**Kick-off: vacuum interrupter for the 12 kV indoor breaker**

The breaker team needs a vacuum interrupter, the sealed switch that makes and breaks the current in each pole. Three go into a breaker, and we plan 30,000 a year. Works cost should stay near 70 euros apiece.

Tests follow IEC 62271-100. The ratings are 12 kV, 50 Hz, 1250 A, breaking 25 kA and carrying it for 4 s. Open, it must withstand 48 kV for a minute and an 85 kV impulse. It must last 10,000 operations and hold its vacuum for 20 years, without service inside. Loss at 1250 A: 35 W at most.

The breaker is fixed:
- The fixed end bolts to a flat terminal with four M10 screws on a 52 mm circle.
- At the moving end, the current lead clamps on a 24 mm round over 28 mm. The drive rod screws in with an M12 thread, tightened to 30 N·m; this must not harm the seal.
- A bracket steadies the moving end in a 37 mm round opening, 12 mm deep.
- The drive strokes 11 ± 1 mm, overshoots by up to 2 mm, and follows 3 mm of contact wear. A fitter must be able to read that wear from outside.
- The breaker's spring presses the contacts with 2000 N. The latch can spare 250 N to hold a pole open. With the rod off, the contacts must stay closed with at least 70 N.
- Moving mass: 1.3 kg at most.

The pole leaves 90 mm across and 310 mm of length, closed. Outside, in air, keep 115 mm of clearance and 160 mm of creepage between the live ends. Switch rooms go down to -25 °C, and the moving end reaches 105 °C at full current.

We are a vacuum-tube works. Furnace capacity allows two runs for each unit, and hand labour should stay under 20 minutes.

The designer's answer:

**What the breaker asks of a sealed switch**

Three loads matter. The contacts carry 1250 A continuously and 25 kA for 4 s. They are pressed together with 2000 N, plus whatever the air pressure adds. And the moving end must travel 14 mm (12 of stroke, 2 of overshoot) through a wall that may not leak for 20 years. The loss limit gives the resistance: 35 W / (1250 A)² = 22 µΩ.

**One ceramic tube**

The housing has to insulate, hold vacuum and survive a brazing furnace. Glass would soften there, so I take alumina. Its length follows from the clearance: 127 mm. A plain tube would give only as much creepage, so I put 18 round ribs on it, 80 mm across over 74 mm roots. The path along them is about 180 mm.

A metal shield must stand between the arc and the ceramic, or metal vapour would coat the bore and short it. The usual way to hold it is between two shorter tubes. Two tubes of 58 mm would reach the clearance, but they mean four ground ends and four sealed joints instead of two. At 70 euros I prefer one tube with a ledge inside its bore. The ledge narrows the 66 mm bore to 62 mm, with 15° cones. The copper shield has a matching shoulder and drops onto it from above.

The shield is 61 mm across below and 64.5 mm above, 1.5 mm thick. It stands 6 mm off the 46 mm contacts and floats between the two live ends. The two gaps in series make 12 mm, against 11 mm between the open contacts.

The end caps are drawn from 1.2 mm 304L. An iron-nickel-cobalt alloy would shrink more nearly like alumina, but it is dear and magnetic. Steel shrinks more than the ceramic as the braze cools, so each cap stands on edge on a soft copper ring, 0.3 mm thick, which yields. Silver-copper filler does not wet bare stainless steel, so the brazed steel pieces are nickel-plated, except the bellows, whose filler also contains palladium and wets it. A 3 mm ring stiffens the fixed cap's floor.

**Keeping a 25 kA arc spread out**

The crest of 25 kA is 35 kA, or about 23 A/mm² over a disc of 1500 mm². Between plain contacts such an arc shrinks to a spot and melts the face. Spiral contacts make the spot run round, but it still melts as it goes. I choose contacts that make a field along the axis, which keeps the arc diffuse. Each disc sits on a copper cup whose wall is cut by six slanted slots. The current has to wind through the arms between them, so the cup is a coil. Both cups are slotted in the same hand, so one part serves both ends. Six radial slits in each disc break the eddy currents that would delay the field.

The furnace leaves the copper soft, and the slanted arms could bend under the contact force. A stainless spool between cup floor and disc takes it instead: 2130 N on a 10 mm waist is 27 MPa, and annealed 304L yields only at about 170 MPa. Steel conducts so poorly that only a few per cent of the current takes that way. The discs are copper-chromium, pressed with their slits and sintered.

**Copper sections against moving mass**

Both stems are oxygen-free copper. The fixed one is 26 mm across: 1250 A / 531 mm² = 2.4 A/mm². The moving one carries its full current through the least copper just below the M12 hole, at 24 mm: 1250 A / 452 mm² = 2.8 A/mm². Four seconds of 25 kA warm these sections by about 55 K and 75 K. A moving stem 32 mm thick up to its 24 mm end would run cooler but bring the moving end to about 1.35 kg, over the limit. As drawn it is about 1.1 kg.

The fixed stem ends in a 70 mm flange. Turned from bar, it would start at 2.5 kg of copper and end at 0.7 kg, so it is forged and then turned. The moving stem is cold-headed, because only its head is much wider than its shank.

**The bellows sets the forces**

The moving seal is a 316L bellows, 44 mm over and 34 mm inside its folds, with a 0.12 mm wall and 22 folds. Air acts on its mean diameter of 39 mm: 1195 mm² × 0.101 MPa = 121 N. Its own spring, about 8 N/mm and compressed by 1 mm, adds 8 N. So the contacts close themselves with 129 N, and holding them 11 mm open takes 129 + 88 = 217 N. A mean diameter of 60 mm would give 286 N from air alone, too much for the latch.

A small steel hood round its lower end keeps hot drops off the folds. The stem steps from 28 to 26 mm, and that shoulder meets the guide after 15 mm, so nobody can crush the bellows in handling. The working stop stays with the breaker.

**Guiding, and 30 N·m on a thin bellows**

The guide is moulded in glass-filled PBT. Eight ribs and a lip, together 42 mm long, bear on the stem with 0.12 to 0.21 mm of play, which lets the contact stray about 0.6 mm from the axis. Two keys run in keyways of the stem, because a bellows this thin tolerates very little twist. With 0.07 mm of play at a radius of 12.5 mm, the stem turns 0.16° each way. Flats on the stem take a 24 mm spanner while the rod is tightened.

Plastic cannot go through the furnace, so the guide comes last. It is bonded in the moving cap's neck and snaps under a drawn steel collar. Above the collar it tapers from 36.6 to 36.2 mm, which enters the bracket's opening. A mark on the stem's flat starts 3 mm above the guide's top and sinks level with it when the contacts are worn out.

**Sealing in two furnace runs**

Pumping each unit through a tube and pinching it off would need a person at each one. I let the furnace do it by the batch: the joints stay open while the chamber is pumped, and the melting filler closes them.

First, the collar, end shields and getter strip are welded on. The moving end (cap, bellows, stem, hood, cup, support and disc) is brazed at about 870 °C with a silver-copper-palladium filler. Then the fixed end, joint rings, ceramic, vapour shield and moving end are stacked, each on the one below, in a jig that keeps them on one axis. The second run at about 800 °C brazes the rest and seals in the vacuum, without melting the first joints. The wear mark is spotted and the terminals silvered after that, and the guide goes on.

**Check against the brief**

- Breaking 25 kA, carrying it, 48 kV and 85 kV: to be tested to IEC 62271-100. At a 12 mm stroke with the contact fully to one side, the two shield gaps total 11.4 mm, slightly less than the contact gap. This stays open: two short vacuum gaps hold more than one long one, but only if they share the voltage well. The sharing has to be worked out; if it is too uneven, the contacts must become narrower.
- 10,000 operations and 20 years of vacuum: to be tested. The bellows works 0.5 mm per fold, and the getter binds late gas.
- Loss of 35 W: to be tested. The stems take about 6.5 µΩ of the 22 when cold and 8.7 µΩ at 105 °C; arms, discs and contact faces take the rest.
- Travel: 15 mm as drawn against 14, but not yet shown. The height tolerances of ceramic, caps, stems and contacts have to be summed; if they eat up the 1 mm to spare, the stem's shoulder must sit lower.
- Wear of 3 mm, read from outside: met, by the mark 3 mm above the guide.
- Holding open: 225 N by calculation at 12 mm of stroke; the bellows' rate scatters, so it is to be tested.
- Self-closing: 129 N new and about 105 N worn by calculation; the same scatter applies, so it is to be tested.
- Moving mass: met, 1.1 kg against 1.3.
- Clearance and creepage: met, 127 and about 180 mm against 115 and 160.
- Room: met, 80 mm across and 281 mm long, where 90 and 310 are free.
- Terminals and bracket: met. M10 threads on 52 mm, a 24 mm barrel 31 mm long for the lead's 28, and M12 threaded 22 mm deep. The guide offers 15 mm of length, at most 36.6 mm across, to the 37 mm opening, 12 mm deep.
- 30 N·m on the rod: to be tested. If nobody holds the flats, I estimate that the bellows sees about 6 N·m before the keys take over. The soft copper thread allows no more than 30 N·m.
- -25 to 105 °C: to be tested. I expect only 0.03 mm of bore play in the cold and 0.015 mm at the keys in the heat.
- Two furnace runs: met. Labour: not timed; trial units must show whether it stays under 20 minutes.
- 30,000 a year: not shown. The furnace hours have to be worked out from the batch size.
- 70 euros: not costed; parts, furnace time and labour have to be added up before release. The single ceramic, forged flange, drawn caps, shared contact parts and batch sealing help to keep the cost down.

design.py (build123d, millimetres) builds the pieces and their assembly, and ends with product, the parts list, where each made piece names the folder of its shop programs. Its other words: bodies: what moves as one, the first standing still; joins: how the copies of a body hold; joints: a tree, each at 0 in the pose drawn; stops: copies that meet at the end of a range; springs: their two ends; order: each copy with the way it comes from, and how far; show: about six seconds of the product at work; stands: false if it is held, hung or bolted down; mounted: what a wall, door or bench holds; part_of: the larger machine; yearly: how many are made in a year; spec: the ratings, loads, sizes and flows of such a product; tools: tool points with their payload; fills: oil, gas, sand, potting or vacuum in a vessel, not drawn; tolerances: datums, sizes and fits that matter, by piece.

FILE: design.py
"""Vacuum interrupter for an indoor breaker: 12 kV, 1250 A, 25 kA."""
from math import radians, tan

from build123d import *


BRAZE_GAP = 0.1  # on the diameter
EDGE = 0.5  # chamfer on turned edges
STROKE, WEAR = 11, 3
OVERTRAVEL = 4  # 1 for the breaker's setting, 2 for its overshoot and 1 to spare

# Fixed stem. It bolts to the breaker's terminal by four ISO 261 M10 holes.
FLANGE_D, FLANGE_H = 70, 12
BOLT_D, BOLT_CIRCLE, BOLTS, BOLT_ANGLE = 10, 52, 4, -14
NECK_D, NECK_H, NECK_R = 32, 14, 1
STEM_D = 26  # both stems
SPIGOT_D, SPIGOT_H = 16, 3  # each stem's seat in its cup

# Envelope, joint rings and caps
RIB_D, ROOT_D, ENVELOPE_H = 80, 74, 127
RIBS, RIB_PITCH, RIB_R, ROOT_R = 18, 7.1, 2.2, 1.2
END_RIB_H, END_RIB_R = 5.3, 1.7
ENVELOPE_BORE, LEDGE_BORE, LEDGE_LAND, LEDGE_ANGLE = 66, 62, 2, 15
FOIL_D, FOIL_BORE, FOIL_T = 79, 67, 0.3  # joint ring
CAP_D, FIXED_CAP_H, MOVING_CAP_H, CAP_R = 72, 29, 27, 6
CAP_T = 1.2
BACKING_D, BACKING_T = 59, 3  # backing ring

# Axial-field contacts: both cups are slotted in the same hand
CONTACT_D = 46
CUP_H, CUP_BORE, CUP_FLOOR, CUP_R = 21, 28, 8, 5
SLOTS, SLOT_W, SLOT_SLOPE = 6, 1.5, 27
SLOT_Z, SLOT_STOP = 15, 9  # height of a slot's middle, and how far from the axis the saw stays
SUPPORT_D, SUPPORT_WAIST, SUPPORT_END, SUPPORT_SEAT = 18, 10, 2, 1
DISC_T, DISC_BOSS, DISC_FACE_D, DISC_BEVEL, DISC_R = 5, 2, 32, 1, 1.5
SLIT_W, SLIT_ROOT_D = 2, 22

# Bellows and shields
BELLOWS_D, BELLOWS_BORE, BELLOWS_H, CUFF_H = 44, 34, 86, 4  # the length includes a cuff at each end
BELLOWS_FREE, BELLOWS_T, BELLOWS_FOLDS = 87, 0.12, 22
HOOD_D, HOOD_H, HOOD_T, HOOD_R = 49, 24, 0.8, 2.4  # bellows shield
SHIELD_D, SHIELD_TOP_D, SHIELD_T, SHIELD_R = 61, 64.5, 1.5, 4  # vapour shield
SHIELD_Z, SHIELD_H = 70, 66
SCREEN_D, SCREEN_T, SCREEN_R, SCREEN_MOUTH = 61, 0.5, 2, 48  # end shield's nose
SCREEN_REACH, SCREEN_NOSE = 3, 6  # how far the nose enters the envelope, and its length
DISH_D, DISH_H, DISH_R = 52, 4, 1.5  # the recess in the nose
GETTER_L, GETTER_W, GETTER_T, GETTER_AT = 20, 6, 0.5, 22

# Moving stem. The breaker's lead clamps on its barrel, and the drive rod screws into its end with 30 N m at most.
TOP_Z = 281
BARREL_D, BARREL_H, FLATS = 24, 31, 24  # the flats take a spanner of 24
KEYWAY_W, RUNOUT_D = 4, 20  # two keyways, as deep as the flats
MARK_D, MARK_DEPTH, MARK_POINT = 2, 0.2, 0.6
ROD_D, ROD_DEPTH, ROD_DRILL, ROD_DRILL_DEPTH = 12, 22, 10.2, 28  # ISO 261 M12
STOP_D, CENTRE_ANGLE = 28, 60

# Guide and collar
COLLAR_D, COLLAR_H, COLLAR_T, COLLAR_R, COLLAR_HOLE = 56, 17, 0.8, 2.4, 43
GUIDE_D, GUIDE_H, GUIDE_R, GUIDE_MOUTH = 37, 32, 1, 27.5
GUIDE_BORE, GUIDE_LIP, GUIDE_RIBS, GUIDE_RIB_W = 29, 3, 12, 1.8
GUIDE_SPIGOT, FOOT_D, FOOT_H = 10, 41.2, 2
FINGERS, FINGER_T, FINGER_GAP, WEB_PITCH = 6, 1, 3, 5
CATCH, BARB_H, BARB_ARC, CATCH_PLAY = 0.5, 5, 18, 0.45
PLAY, KEY_PLAY = 0.12, 0.07  # of the broached bore, which shrinks in the cold, and keys, which grow in the heat
MOULD_PLAY, DRAFT = 0.25, 0.75

# Heights in the product
FIXED_CAP_Z = FLANGE_H + NECK_H
ENVELOPE_Z = FIXED_CAP_Z + FIXED_CAP_H + FOIL_T
MOVING_CAP_Z = ENVELOPE_Z + ENVELOPE_H + FOIL_T + MOVING_CAP_H
LEDGE_Z = ENVELOPE_Z + (ENVELOPE_H + LEDGE_LAND) / 2
BELLOWS_Z = MOVING_CAP_Z - CAP_T - BELLOWS_H
MOVING_CUP_Z = BELLOWS_Z - HOOD_T - BRAZE_GAP
FIXED_CUP_Z = MOVING_CUP_Z - 2 * (CUP_H + DISC_T)

# Sizes that follow; those of the moving stem count from its seat on the cup
LEDGE_RISE = 1 / (2 * tan(radians(LEDGE_ANGLE)))  # for each mm of diameter
SUPPORT_Z = CUP_FLOOR - SUPPORT_SEAT
SUPPORT_H = CUP_H - DISC_BOSS - SUPPORT_Z - BRAZE_GAP / 2  # short by a film of filler, so that the disc seats on the arms
SOCKET_H = SPIGOT_H + BRAZE_GAP
CUFF_SEAT_D, HEAD_Z = BELLOWS_BORE - BRAZE_GAP, BELLOWS_Z - MOVING_CUP_Z
CAP_HOLE = CUFF_SEAT_D - 2 * CAP_T
SKIRT_D = CAP_D - 2 * CAP_T - BRAZE_GAP
SCREEN_H = MOVING_CAP_H - CAP_R + FOIL_T + SCREEN_REACH
SEAT_D, CATCH_Z = COLLAR_HOLE - MOULD_PLAY, COLLAR_H - COLLAR_T - CATCH_PLAY
FINGER_H = COLLAR_H - FOOT_H
STEM_H = TOP_Z - MOVING_CUP_Z
FLATS_FROM, FLATS_TO = MOVING_CAP_Z - GUIDE_SPIGOT - STROKE - OVERTRAVEL - MOVING_CUP_Z, STEM_H - BARREL_H
MARK_AT = MOVING_CAP_Z + GUIDE_H + WEAR - MOVING_CUP_Z

UP, DOWN = (Align.CENTER, Align.CENTER, Align.MIN), (Align.CENTER, Align.CENTER, Align.MAX)


def rims(part, *places):
    """The round edges at the given (diameter, height) places."""
    return [e for e in part.edges().filter_by(GeomType.CIRCLE) for d, z in places
            if abs(2 * e.radius - d) < 0.01 and (e.arc_center - Vector(0, 0, z)).length < 0.01]


def keyed_bore(d, flats, key_w):
    """A circle with two flats that face along y, and two keys that reach as far in along x."""
    with BuildSketch() as outline:
        Circle(d / 2)
        Rectangle(2 * d, flats, mode=Mode.INTERSECT)
        with GridLocations(flats + d, 0, 2, 1):
            Rectangle(d, key_w, mode=Mode.SUBTRACT)
    return outline.sketch


def drawn_cup(d, h, t, r):
    """A cup of sheet, its floor on z = 0."""
    with BuildPart() as cup:
        Cylinder(d / 2, h, align=UP)
        fillet(rims(cup, (d, 0)), r)
        offset(amount=-t, openings=cup.faces().sort_by(Axis.Z)[-1])
    return cup.part


def make_envelope():
    with BuildPart() as envelope:
        with BuildSketch(Plane.XZ) as wall:
            with Locations((0, ENVELOPE_H / 2)):
                Rectangle(ROOT_D / 2, ENVELOPE_H, align=(Align.MIN, Align.CENTER))
                with GridLocations(0, ENVELOPE_H - END_RIB_H, 1, 2):
                    Rectangle(RIB_D / 2, END_RIB_H, align=(Align.MIN, Align.CENTER))
            fillet(wall.vertices().group_by(Axis.X)[-1].sort_by(Axis.Y)[1:3], END_RIB_R)
            with Locations((RIB_D / 2 - RIB_R, ENVELOPE_H / 2)), GridLocations(0, RIB_PITCH, 1, RIBS - 2):
                Circle(RIB_R)
            fillet([v for v in wall.vertices() if abs(v.X - ROOT_D / 2) < 0.01], ROOT_R)
        revolve(axis=Axis.Z)
        Hole(ENVELOPE_BORE / 2)
        chamfer(rims(envelope, *[(d, z) for d in (RIB_D, ENVELOPE_BORE) for z in (0, ENVELOPE_H)]), EDGE)
        with BuildSketch(Plane.XZ), Locations(((ENVELOPE_BORE + LEDGE_BORE) / 4, ENVELOPE_H / 2)):
            step = ENVELOPE_BORE - LEDGE_BORE  # a ledge, whose cone seats and centres the vapour shield
            Trapezoid(LEDGE_LAND + 2 * step * LEDGE_RISE, step / 2, LEDGE_ANGLE, rotation=90)
        revolve(axis=Axis.Z)
    return envelope.part


def make_joint_ring():
    """Soft copper between cap and ceramic; it yields as the braze cools."""
    with BuildPart() as ring:
        Cylinder(FOIL_D / 2, FOIL_T, align=UP)
        Hole(FOIL_BORE / 2)
    return ring.part


def make_fixed_cap():
    with BuildPart() as cap:
        add(drawn_cup(CAP_D, FIXED_CAP_H, CAP_T, CAP_R))
        Hole((STEM_D + BRAZE_GAP) / 2)
    return cap.part


def make_backing_ring():
    """Stiffens the fixed cap's floor, which carries the bottle on the stem's neck."""
    with BuildPart() as ring:
        Cylinder(BACKING_D / 2, BACKING_T, align=UP)
        Hole((STEM_D + BRAZE_GAP) / 2)
    return ring.part


def make_moving_cap():
    with BuildPart() as cap:
        add(drawn_cup(CAP_D, MOVING_CAP_H, CAP_T, CAP_R))
        Cylinder(CUFF_SEAT_D / 2, CAP_T + CUFF_H, align=UP)  # a neck: the bellows' cuff goes over it, the guide into it
        Hole(CAP_HOLE / 2)
        fillet(rims(cap, (CUFF_SEAT_D, CAP_T)), CAP_T)
        fillet(rims(cap, (CAP_HOLE, 0)), 2 * CAP_T)
    return cap.part


def make_collar():
    with BuildPart() as collar:
        add(drawn_cup(COLLAR_D, COLLAR_H, COLLAR_T, COLLAR_R))
        Hole(COLLAR_HOLE / 2)
    return collar.part


def make_fixed_stem():
    spigot_d, tip = SPIGOT_D - BRAZE_GAP, FIXED_CUP_Z + SPIGOT_H
    with BuildPart() as stem:
        for d, h in (FLANGE_D, FLANGE_H), (NECK_D, FIXED_CAP_Z), (STEM_D, FIXED_CUP_Z), (spigot_d, tip):
            Cylinder(d / 2, h, align=UP)
        fillet(rims(stem, (NECK_D, FLANGE_H)), NECK_R)
        chamfer(rims(stem, (FLANGE_D, 0), (FLANGE_D, FLANGE_H), (STEM_D, FIXED_CUP_Z), (spigot_d, tip)), EDGE)
        with Locations((0, 0, FLANGE_H)), PolarLocations(BOLT_CIRCLE / 2, BOLTS):
            CounterSinkHole(BOLT_D / 2, BOLT_D / 2 + EDGE, counter_sink_angle=90)
    return stem.part


def make_moving_stem():
    spigot_d = SPIGOT_D - BRAZE_GAP
    with BuildPart() as stem:
        for d, h in (STOP_D, FLATS_FROM), (STEM_D, FLATS_TO), (BARREL_D, STEM_H):
            Cylinder(d / 2, h, align=UP)
        Cylinder(spigot_d / 2, SPIGOT_H, align=DOWN)
        with Locations((0, 0, HEAD_Z)):  # a head: the bellows' cuff goes over it, the bellows shield lies under it
            Cylinder(CUFF_SEAT_D / 2, CUFF_H, align=UP)
        chamfer(rims(stem, (spigot_d, -SPIGOT_H), (CUFF_SEAT_D, HEAD_Z + CUFF_H), (STEM_D, FLATS_TO), (BARREL_D, STEM_H)), EDGE)
        with BuildSketch(Plane.XY.offset(FLATS_FROM)):
            with GridLocations(0, FLATS + STEM_D, 1, 2):
                Rectangle(STEM_D, STEM_D)
        extrude(amount=FLATS_TO - FLATS_FROM, mode=Mode.SUBTRACT)
        with BuildSketch(Plane.XZ), Locations((0, (FLATS_FROM + FLATS_TO) / 2)), GridLocations(FLATS + RUNOUT_D, 0, 2, 1):
            SlotCenterToCenter(FLATS_TO - FLATS_FROM, RUNOUT_D, rotation=90)  # keyways against twist
        extrude(amount=KEYWAY_W / 2, both=True, mode=Mode.SUBTRACT)
        with Locations((0, 0, STEM_H)):
            CounterBoreHole(ROD_DRILL / 2, ROD_D / 2, ROD_DEPTH, ROD_DRILL_DEPTH)
            CounterSinkHole(ROD_D / 2, ROD_D / 2 + EDGE, ROD_DEPTH, CENTRE_ANGLE)
        with Locations(Pos(0, -FLATS / 2, MARK_AT) * Rot(X=-90)):  # wear mark: it sinks to the guide's top
            Cylinder(MARK_D / 2, MARK_DEPTH, align=UP, mode=Mode.SUBTRACT)
            with Locations((0, 0, MARK_DEPTH)):
                Cone(MARK_D / 2, 0, MARK_POINT, align=UP, mode=Mode.SUBTRACT)
    return stem.part


def make_contact_cup():
    with BuildPart() as cup:
        Cylinder(CONTACT_D / 2, CUP_H, align=UP)
        fillet(rims(cup, (CONTACT_D, 0)), CUP_R)
        Cylinder(SPIGOT_D / 2, SOCKET_H, align=UP, mode=Mode.SUBTRACT)
        with Locations((0, 0, CUP_H)):
            CounterBoreHole(SUPPORT_D / 2, CUP_BORE / 2, CUP_H - CUP_FLOOR, CUP_H - SUPPORT_Z)
        chamfer(rims(cup, (SPIGOT_D, 0), (CUP_BORE, CUP_H)), EDGE)
        with PolarLocations(0, SLOTS), Locations(Pos(0, -SLOT_STOP, SLOT_Z) * Rot(Y=-SLOT_SLOPE)):  # the arms are a coil
            Box(2 * CONTACT_D, CONTACT_D, SLOT_W, align=(Align.CENTER, Align.MAX, Align.CENTER), mode=Mode.SUBTRACT)
    return cup.part


def make_contact_support():
    d = SUPPORT_D - BRAZE_GAP
    with BuildPart() as spool:
        Cylinder(SUPPORT_WAIST / 2, SUPPORT_H, align=UP)
        with Locations((0, 0, 0), (0, 0, SUPPORT_H - SUPPORT_END)):
            Cylinder(d / 2, SUPPORT_END, align=UP)
        chamfer(rims(spool, (d, 0), (d, SUPPORT_H)), EDGE)
    return spool.part


def disc_slits():
    """Radial slits against eddy currents."""
    with BuildSketch() as slits:
        with PolarLocations((SLIT_ROOT_D + CONTACT_D) / 2, SLOTS):
            SlotOverall(CONTACT_D, SLIT_W)
    return slits.sketch


def make_contact_disc():
    with BuildPart() as disc:
        Cylinder(CONTACT_D / 2, DISC_T - DISC_BEVEL, align=UP)
        with Locations((0, 0, DISC_T)):
            Cone(CONTACT_D / 2, DISC_FACE_D / 2, DISC_BEVEL, align=DOWN)
        fillet(rims(disc, (CONTACT_D, DISC_T - DISC_BEVEL)), DISC_R)
        Cylinder((CUP_BORE - BRAZE_GAP) / 2, DISC_BOSS, align=DOWN)
        extrude(disc_slits(), DISC_T, both=True, mode=Mode.SUBTRACT)
    return disc.part


def make_bellows():
    """Its cuffs are lap-brazed over the stem's head and the cap's neck.
    The air inside it and its own spring close the contacts with 129 N; holding them open takes 217 N."""
    with BuildPart() as bellows:  # the room that its folds and cuffs take
        Cylinder(BELLOWS_D / 2, BELLOWS_H, align=UP)
        Hole(BELLOWS_BORE / 2)
        fillet(rims(bellows, (BELLOWS_BORE, 0), (BELLOWS_BORE, BELLOWS_H)), CAP_T)  # the cuffs' flared mouths
    return bellows.part


def make_bellows_shield():
    with BuildPart() as hood:
        add(drawn_cup(HOOD_D, HOOD_H, HOOD_T, HOOD_R))
        Hole((STOP_D + BRAZE_GAP) / 2)
    return hood.part


def shield_line():
    """The middle of the vapour shield's wall, from rim to rim. Its shoulder lies on the envelope's ledge."""
    narrow, wide = (SHIELD_D - SHIELD_T) / 2, (SHIELD_TOP_D - SHIELD_T) / 2
    knee = LEDGE_Z - SHIELD_Z - (LEDGE_BORE - SHIELD_D) * LEDGE_RISE + SHIELD_T / 2 * tan(radians(LEDGE_ANGLE / 2))
    return [(narrow, SHIELD_T / 2), (narrow, knee), (wide, knee + (SHIELD_TOP_D - SHIELD_D) * LEDGE_RISE),
            (wide, SHIELD_H - SHIELD_T / 2)]


def shield_wall(line):
    """A wall of the vapour shield's thickness along that line, with fully rounded rims."""
    with BuildPart() as wall:
        with BuildSketch(Plane.XZ):
            with BuildLine():
                FilletPolyline(line, radius=SHIELD_R)
                offset(amount=SHIELD_T / 2)
            make_face()
            split(bisect_by=Plane.YZ)
        revolve(axis=Axis.Z)
    return wall.part


def make_vapour_shield():
    return shield_wall(shield_line())


def stepped_cup():
    """The end shield as drawn: its skirt fits the cap, its nose screens the ceramic's joint and turns back to hide its cut edge."""
    with BuildPart() as screen:
        Cylinder(SCREEN_D / 2, SCREEN_NOSE, align=UP)
        with Locations((0, 0, SCREEN_NOSE)):
            Cylinder(SKIRT_D / 2, SCREEN_H - SCREEN_NOSE, align=UP)
        Cylinder(DISH_D / 2, DISH_H, align=UP, mode=Mode.SUBTRACT)
        fillet(rims(screen, (DISH_D, 0), (SCREEN_D, 0), (SCREEN_D, SCREEN_NOSE), (SKIRT_D, SCREEN_NOSE)), SCREEN_R)
        fillet(rims(screen, (DISH_D, DISH_H)), DISH_R)
        offset(amount=-SCREEN_T, openings=screen.faces().sort_by(Axis.Z)[-1])
    return screen.part


def make_end_shield():
    with BuildPart() as screen:
        add(stepped_cup())
        Hole(SCREEN_MOUTH / 2)
    return screen.part


def make_getter():
    with BuildPart() as strip:
        Box(GETTER_W, GETTER_L, GETTER_T, align=UP)
    return strip.part


def guide_skirt():
    """The outline of the guide's skirt: a cone that ends in a seat in the collar's hole."""
    with BuildPart() as skirt:
        Cone(FOOT_D / 2, SEAT_D / 2, CATCH_Z, align=UP)
        with Locations((0, 0, CATCH_Z)):
            Cylinder(SEAT_D / 2, COLLAR_H - CATCH_Z, align=UP)
    return skirt.part


def guide_body():
    """The guide without its bore. Its skirt is slit into fingers that snap under the collar, and stiff pads that centre it."""
    foot, trough_r = Plane.XY.offset(FOOT_H), (GUIDE_D + FOOT_D - 2 * FINGER_T) / 4
    back, tip = (SEAT_D - FINGER_T) / 2, COLLAR_HOLE / 2 + CATCH
    with BuildPart() as barb:
        with BuildSketch(Plane.XZ):
            Polygon((back, CATCH_Z - BARB_H), (tip, CATCH_Z), (back, CATCH_Z), align=None)
        revolve(axis=Axis.Z, revolution_arc=BARB_ARC)
    with BuildPart() as guide:
        add(guide_skirt())
        with Locations(foot):
            Cone(FOOT_D / 2 - FINGER_T, SEAT_D / 2 - FINGER_T, FINGER_H, align=UP, mode=Mode.SUBTRACT)
        with BuildSketch():
            Circle(GUIDE_D / 2)
        extrude(amount=GUIDE_H, taper=DRAFT)
        fillet(guide.edges().sort_by(Axis.Z)[-1], GUIDE_R)
        fillet(guide.edges().filter_by_position(Axis.Z, FOOT_H - 0.01, FOOT_H + 0.01), FINGER_T / 2)
        with BuildSketch(foot), PolarLocations(trough_r, 2 * FINGERS, 90 / FINGERS):  # slits
            Rectangle(FINGER_GAP, FINGER_GAP, align=(Align.MIN, Align.CENTER))
        extrude(amount=FINGER_H, taper=-DRAFT, mode=Mode.SUBTRACT)
        with BuildSketch(foot), PolarLocations(trough_r, FINGERS), GridLocations(0, WEB_PITCH, 1, 2):  # webs behind the pads
            Rectangle(FINGER_GAP, GUIDE_RIB_W)
        extrude(amount=FINGER_H, taper=DRAFT)
        with PolarLocations(0, FINGERS, 180 / FINGERS - BARB_ARC / 2):
            add(barb)
        with BuildSketch():  # a round spigot, bonded in the cap's neck at the angle that the stem gives it
            Circle((CAP_HOLE - MOULD_PLAY) / 2)
        extrude(amount=-GUIDE_SPIGOT, taper=DRAFT)
        fillet(rims(guide, (CAP_HOLE - MOULD_PLAY, 0)), 2 * CAP_T)
        with BuildSketch(Plane.XY.offset(-GUIDE_SPIGOT)):  # flutes between the bearing ribs and keys
            Circle(GUIDE_BORE / 2)
            Circle(FLATS / 2 - 1, mode=Mode.SUBTRACT)
            Rectangle(GUIDE_D, KEYWAY_W + MOULD_PLAY, mode=Mode.SUBTRACT)
            with PolarLocations(STEM_D / 2, GUIDE_RIBS):
                Rectangle(STEM_D / 2, GUIDE_RIB_W, mode=Mode.SUBTRACT)
        extrude(amount=GUIDE_SPIGOT + GUIDE_H - GUIDE_LIP, taper=DRAFT, mode=Mode.SUBTRACT)
        with Locations((0, 0, GUIDE_H)):
            Cone(GUIDE_MOUTH / 2 - GUIDE_LIP, GUIDE_MOUTH / 2, GUIDE_LIP / 2, align=DOWN, mode=Mode.SUBTRACT)
    return guide.part


def make_guide():
    with BuildPart() as guide:
        add(guide_body())
        extrude(keyed_bore(STEM_D + PLAY, FLATS + MOULD_PLAY, KEYWAY_W - KEY_PLAY), GUIDE_H, both=True, mode=Mode.SUBTRACT)
    return guide.part


if __name__ == "__main__":
    joint_ring, end_shield = make_joint_ring(), make_end_shield()
    cup, support, disc = make_contact_cup(), make_contact_support(), make_contact_disc()
    FLIP = (180, 0, 0)
    contacts = [Location((0, 0, FIXED_CUP_Z)), Location((0, 0, MOVING_CUP_Z), FLIP)]
    assembly = Compound(children=[
        Location((0, 0, 0), (0, 0, BOLT_ANGLE)) * make_fixed_stem(),  # Fixed stem-1
        Location((0, 0, FIXED_CAP_Z)) * make_fixed_cap(),  # Fixed cap-1
        Location((0, 0, FIXED_CAP_Z + CAP_T)) * make_backing_ring(),  # Backing ring-1
        Location((GETTER_AT, 0, FIXED_CAP_Z + CAP_T + BACKING_T)) * make_getter(),  # Getter-1
        Location((0, 0, ENVELOPE_Z + SCREEN_REACH), FLIP) * end_shield,  # End shield-1
        Location((0, 0, ENVELOPE_Z - FOIL_T)) * joint_ring,  # Joint ring-1
        Location((0, 0, ENVELOPE_Z)) * make_envelope(),  # Envelope-1
        Location((0, 0, SHIELD_Z)) * make_vapour_shield(),  # Vapour shield-1
        *[place * cup for place in contacts],  # Contact cup
        *[place * Pos(Z=SUPPORT_Z) * support for place in contacts],  # Contact support
        *[place * Pos(Z=CUP_H) * disc for place in contacts],  # Contact disc
        Location((0, 0, MOVING_CUP_Z)) * make_moving_stem(),  # Moving stem-1
        Location((0, 0, BELLOWS_Z - HOOD_T)) * make_bellows_shield(),  # Bellows shield-1
        Location((0, 0, BELLOWS_Z)) * make_bellows(),  # Bellows-1
        Location((0, 0, ENVELOPE_Z + ENVELOPE_H)) * joint_ring,  # Joint ring-2
        Location((0, 0, ENVELOPE_Z + ENVELOPE_H - SCREEN_REACH)) * end_shield,  # End shield-2
        Location((0, 0, MOVING_CAP_Z), FLIP) * make_moving_cap(),  # Moving cap-1
        Location((0, 0, MOVING_CAP_Z)) * make_guide(),  # Guide-1
        Location((0, 0, MOVING_CAP_Z + COLLAR_H), FLIP) * make_collar(),  # Collar-1
    ])


def fit(d, z, size, **more):
    """The tolerance of a round face."""
    return {"at": [0, 0, z], "d": d, "size": size, **more}


def level(x, y, z, band):
    """The tolerance of a plane face."""
    return {"at": [x, y, z], "place": band}


def flanks(width, z, band):
    """The tolerances of the four flanks of two keys or keyways. They are cut in one set-up and stay unplated;
    each width is gauged, go and no-go, to the same band."""
    return [{**level(side * (FLATS + STEM_D) / 4, flank * width / 2, z, band), "width": [width, -band, band]}
            for side in (-1, 1) for flank in (-1, 1)]


COPPER, STAINLESS = "copper OFHC", "stainless steel 304L"
ABOVE, BELOW = [0, 0, 1], [0, 0, -1]
product = {
    "name": "Vacuum interrupter for an indoor breaker, 12 kV 1250 A 25 kA",
    "yearly": 30000,
    "part_of": "indoor vacuum circuit breaker",
    "stands": False,
    "mounted": ["Fixed stem-1"],
    "pieces": {
        "Envelope": {"folder": "envelope", "material": "ceramic Al2O3", "finish": "white glaze"},
        "Joint ring": {"folder": "joint_ring", "material": COPPER, "finish": "copper"},
        "Fixed cap": {"folder": "fixed_cap", "material": STAINLESS, "finish": "nickel"},
        "Backing ring": {"folder": "backing_ring", "material": STAINLESS, "finish": "nickel"},
        "Moving cap": {"folder": "moving_cap", "material": STAINLESS, "finish": "nickel"},
        "Collar": {"folder": "collar", "material": STAINLESS, "finish": "polished stainless steel"},
        "Guide": {"folder": "guide", "material": "PBT-GF30 V0", "finish": "black plastic"},
        # its seat and rim are silvered, and only the rest is bare copper
        "Fixed stem": {"folder": "fixed_stem", "material": COPPER, "finish": "copper"},
        # only its outer end is silvered
        "Moving stem": {"folder": "moving_stem", "material": COPPER, "finish": "silver"},
        "Contact cup": {"folder": "contact_cup", "material": COPPER, "finish": "copper"},
        "Contact support": {"folder": "contact_support", "material": STAINLESS, "finish": "nickel"},
        "Contact disc": {"folder": "contact_disc", "material": "copper-chromium contact", "finish": "copper"},
        "Bellows": {"folder": "bellows", "material": "stainless steel 316L", "finish": "stainless steel"},
        "Bellows shield": {"folder": "bellows_shield", "material": STAINLESS, "finish": "nickel"},
        "Vapour shield": {"folder": "vapour_shield", "material": COPPER, "finish": "copper"},
        "End shield": {"folder": "end_shield", "material": STAINLESS, "finish": "stainless steel"},
        "Getter": {"bought": "zirconium alloy getter on stainless strip 20 x 6 x 0.5", "material": "stainless steel 304",
                   "finish": "stainless steel", "grams": 0.5},
    },
    "bodies": {"bottle": [],
               "stem": ["Moving stem-1", "Bellows shield-1", "Contact cup-2", "Contact support-2", "Contact disc-2"]},
    "joins": [
        *[[a, b, "braze"] for n, end in ((1, "Fixed"), (2, "Moving")) for a, b in (
            (f"{end} stem-1", f"Contact cup-{n}"), (f"Contact cup-{n}", f"Contact support-{n}"),
            (f"Contact cup-{n}", f"Contact disc-{n}"), (f"Contact support-{n}", f"Contact disc-{n}"),
            (f"{end} cap-1", f"Joint ring-{n}"), (f"Joint ring-{n}", "Envelope-1"))],
        ["Fixed stem-1", "Fixed cap-1", "braze"],
        ["Backing ring-1", "Fixed cap-1", "braze"],
        ["Backing ring-1", "Fixed stem-1", "braze"],
        ["Moving stem-1", "Bellows shield-1", "braze"],
        ["Bellows-1", "Moving cap-1", "braze"],  # its other cuff is brazed on the stem's head, in the other body
        ["Vapour shield-1", "Envelope-1", "braze"],  # on the metallised ledge
        ["End shield-1", "Fixed cap-1", "weld"],  # spot welds, before the furnace
        ["End shield-2", "Moving cap-1", "weld"],
        ["Getter-1", "Backing ring-1", "weld"],
        ["Collar-1", "Moving cap-1", "weld"],  # by laser, on a mandrel through both holes, before the furnace
        ["Guide-1", "Collar-1", "snap"],
        ["Guide-1", "Moving cap-1", "glue"],  # heat-cured epoxy on spigot and foot, so that it neither rocks nor turns
    ],
    # new contacts; as they burn away, the closed end of the range sinks by up to WEAR
    "joints": [{"name": "open", "type": "slide", "on": "bottle", "moves": "stem", "at": [0, 0, MOVING_CAP_Z],
                "axis": ABOVE, "range": [0, STROKE + OVERTRAVEL]}],
    # in service the breaker ends the stroke; the stem's shoulder only guards the bellows in handling
    "stops": [{"joint": "open", "at": 0, "between": ["Contact disc-2", "Contact disc-1"]},
              {"joint": "open", "at": STROKE + OVERTRAVEL, "between": ["Moving stem-1", "Guide-1"]}],
    # the bellows gives 8 N of the closing force, and the air inside it the other 121 N
    "springs": [{"copy": "Bellows-1", "from": ["stem", [0, 0, BELLOWS_Z]], "to": ["bottle", [0, 0, BELLOWS_Z + BELLOWS_H]]}],
    "fills": [{"in": "Envelope-1", "of": "vacuum", "litres": 0.4}],
    "order": [
        {"group": "head", "steps": [
            {"put": ["Moving cap-1"]},
            {"put": ["Collar-1"], "from": ABOVE, "travel": 30},
            {"put": ["End shield-2"], "from": BELOW, "travel": 30}]},
        # First furnace run, at 870 C with silver-copper-palladium filler. The moving end stands contact up in a jig that
        # carries cap and stem; a blade through a slit of the disc sets it over the cup's slots.
        {"group": "moving end", "steps": [
            {"put": ["@head"]},
            *[{"put": [copy], "from": BELOW, "travel": 170} for copy in ("Bellows-1", "Moving stem-1", "Bellows shield-1")],
            *[{"put": [f"Contact {piece}-2"], "from": BELOW, "travel": 30} for piece in ("cup", "support", "disc")]]},
        {"group": "fixed end", "steps": [
            {"put": ["Backing ring-1"]},
            {"put": ["Getter-1"], "from": ABOVE, "travel": 10},
            {"put": ["Fixed cap-1"], "from": BELOW, "travel": 40},
            {"put": ["End shield-1"], "from": ABOVE, "travel": 30},
            {"put": ["Fixed stem-1"], "from": BELOW, "travel": 70},
            *[{"put": [f"Contact {piece}-1"], "from": ABOVE, "travel": 30} for piece in ("cup", "support", "disc")]]},
        # Second run, at 800 C with silver-copper filler, which seals the vacuum in. Each piece rests on the one below it, the disc
        # set as before. From outside, a jig weights the moving cap and holds caps, envelope and stem on one axis within 0.2.
        {"group": "sealed bottle", "steps": [
            {"put": ["@fixed end"]},
            *[{"put": [copy], "from": ABOVE, "travel": 120}
              for copy in ("Joint ring-1", "Envelope-1", "Vapour shield-1", "Joint ring-2", "@moving end")]]},
        {"put": ["@sealed bottle"]},
        {"put": ["Guide-1"], "from": ABOVE, "travel": 90},
    ],
    "show": [{"move": {"open": gap}, "seconds": 1.5} for gap in (STROKE, 0, STROKE, 0)],
    "tolerances": {
        "Moving stem": {"general": "ISO 2768-mK", "datums": [[BARREL_D / 2, 0, STEM_H - BARREL_H / 2]], "features": [
            fit(STEM_D, MARK_AT, "h8", ra=0.8), fit(BARREL_D, STEM_H - BARREL_H / 2, "h8", ra=0.8),
            fit(CUFF_SEAT_D, CUFF_H / 2, "h8"), fit(STOP_D, HEAD_Z / 2, "h8"), fit(SPIGOT_D - BRAZE_GAP, -SPIGOT_H / 2, "h8"),
            *[level(at.position.X, at.position.Y, FLATS_FROM + GUIDE_H, 0.05) for at in PolarLocations(FLATS / 2, 4)],
            *flanks(KEYWAY_W, MARK_AT, 0.02)]},
        "Fixed stem": {"features": [fit(STEM_D, ENVELOPE_Z, "h8"), fit(SPIGOT_D - BRAZE_GAP, FIXED_CUP_Z + SPIGOT_H / 2, "h8")]},
        "Contact cup": {"datums": [[(CUP_BORE + CONTACT_D) / 4, 0, CUP_H]], "features": [
            fit(SPIGOT_D, SPIGOT_H / 2, "H8"), fit(SUPPORT_D, SUPPORT_Z + SUPPORT_SEAT / 2, "H8"),
            fit(CUP_BORE, CUP_H - DISC_BOSS, "H8"), level(0, 0, SUPPORT_Z, 0.02)]},
        "Contact support": {"datums": [[0, 0, 0]], "features": [
            fit(SUPPORT_D - BRAZE_GAP, SUPPORT_END / 2, "h8"), level(0, 0, SUPPORT_H, 0.02)]},
        "Contact disc": {"datums": [[0, (CUP_BORE + CONTACT_D) / 4, 0]], "features": [
            fit(CUP_BORE - BRAZE_GAP, -DISC_BOSS / 2, "h8"), level(0, 0, -DISC_BOSS, 0.02)]},
        # the caps are sized on the punch and the skirts in the die, so that they always go together
        "Fixed cap": {"features": [fit(CAP_D - 2 * CAP_T, FIXED_CAP_H / 2, [0, 0.2]), fit(STEM_D + BRAZE_GAP, CAP_T / 2, "JS11")]},
        "Moving cap": {"features": [fit(CAP_D - 2 * CAP_T, MOVING_CAP_H / 2, [0, 0.2]), fit(CUFF_SEAT_D, CUFF_H, "js11")]},
        "End shield": {"features": [fit(SKIRT_D, SCREEN_H - SCREEN_NOSE, [-0.2, 0])]},
        "Backing ring": {"features": [fit(STEM_D + BRAZE_GAP, BACKING_T / 2, "JS11")]},
        "Bellows shield": {"features": [fit(STOP_D + BRAZE_GAP, HOOD_T / 2, "JS11")]},
        "Bellows": {"features": [fit(BELLOWS_BORE, CUFF_H / 2, "H10")]},
        "Guide": {"features": [fit(STEM_D + PLAY, GUIDE_H / 2, "H9"), *flanks(KEYWAY_W - KEY_PLAY, GUIDE_H / 2, 0.01)]},
    },
    "spec": {
        "volts": 12000, "amps": 1250, "hz": 50, "ka": 25, "bil_kv": 85, "watts_lost": 31, "celsius": [-25, 105],
        "size": [RIB_D, RIB_D, TOP_Z], "grams": 3200,
        "mates": [["Fixed stem-1", f"PCD {BOLT_CIRCLE}"], ["Fixed stem-1", f"M{BOLT_D}"], ["Moving stem-1", f"M{ROD_D}"]],
        "swap": {"pull": ABOVE, "grip": "Envelope-1", "live": False, "tools": True},
        "loads": [{"on": "Moving stem-1", "newtons": 2100, "way": BELOW, "at": [0, 0, TOP_Z]}],
    },
}
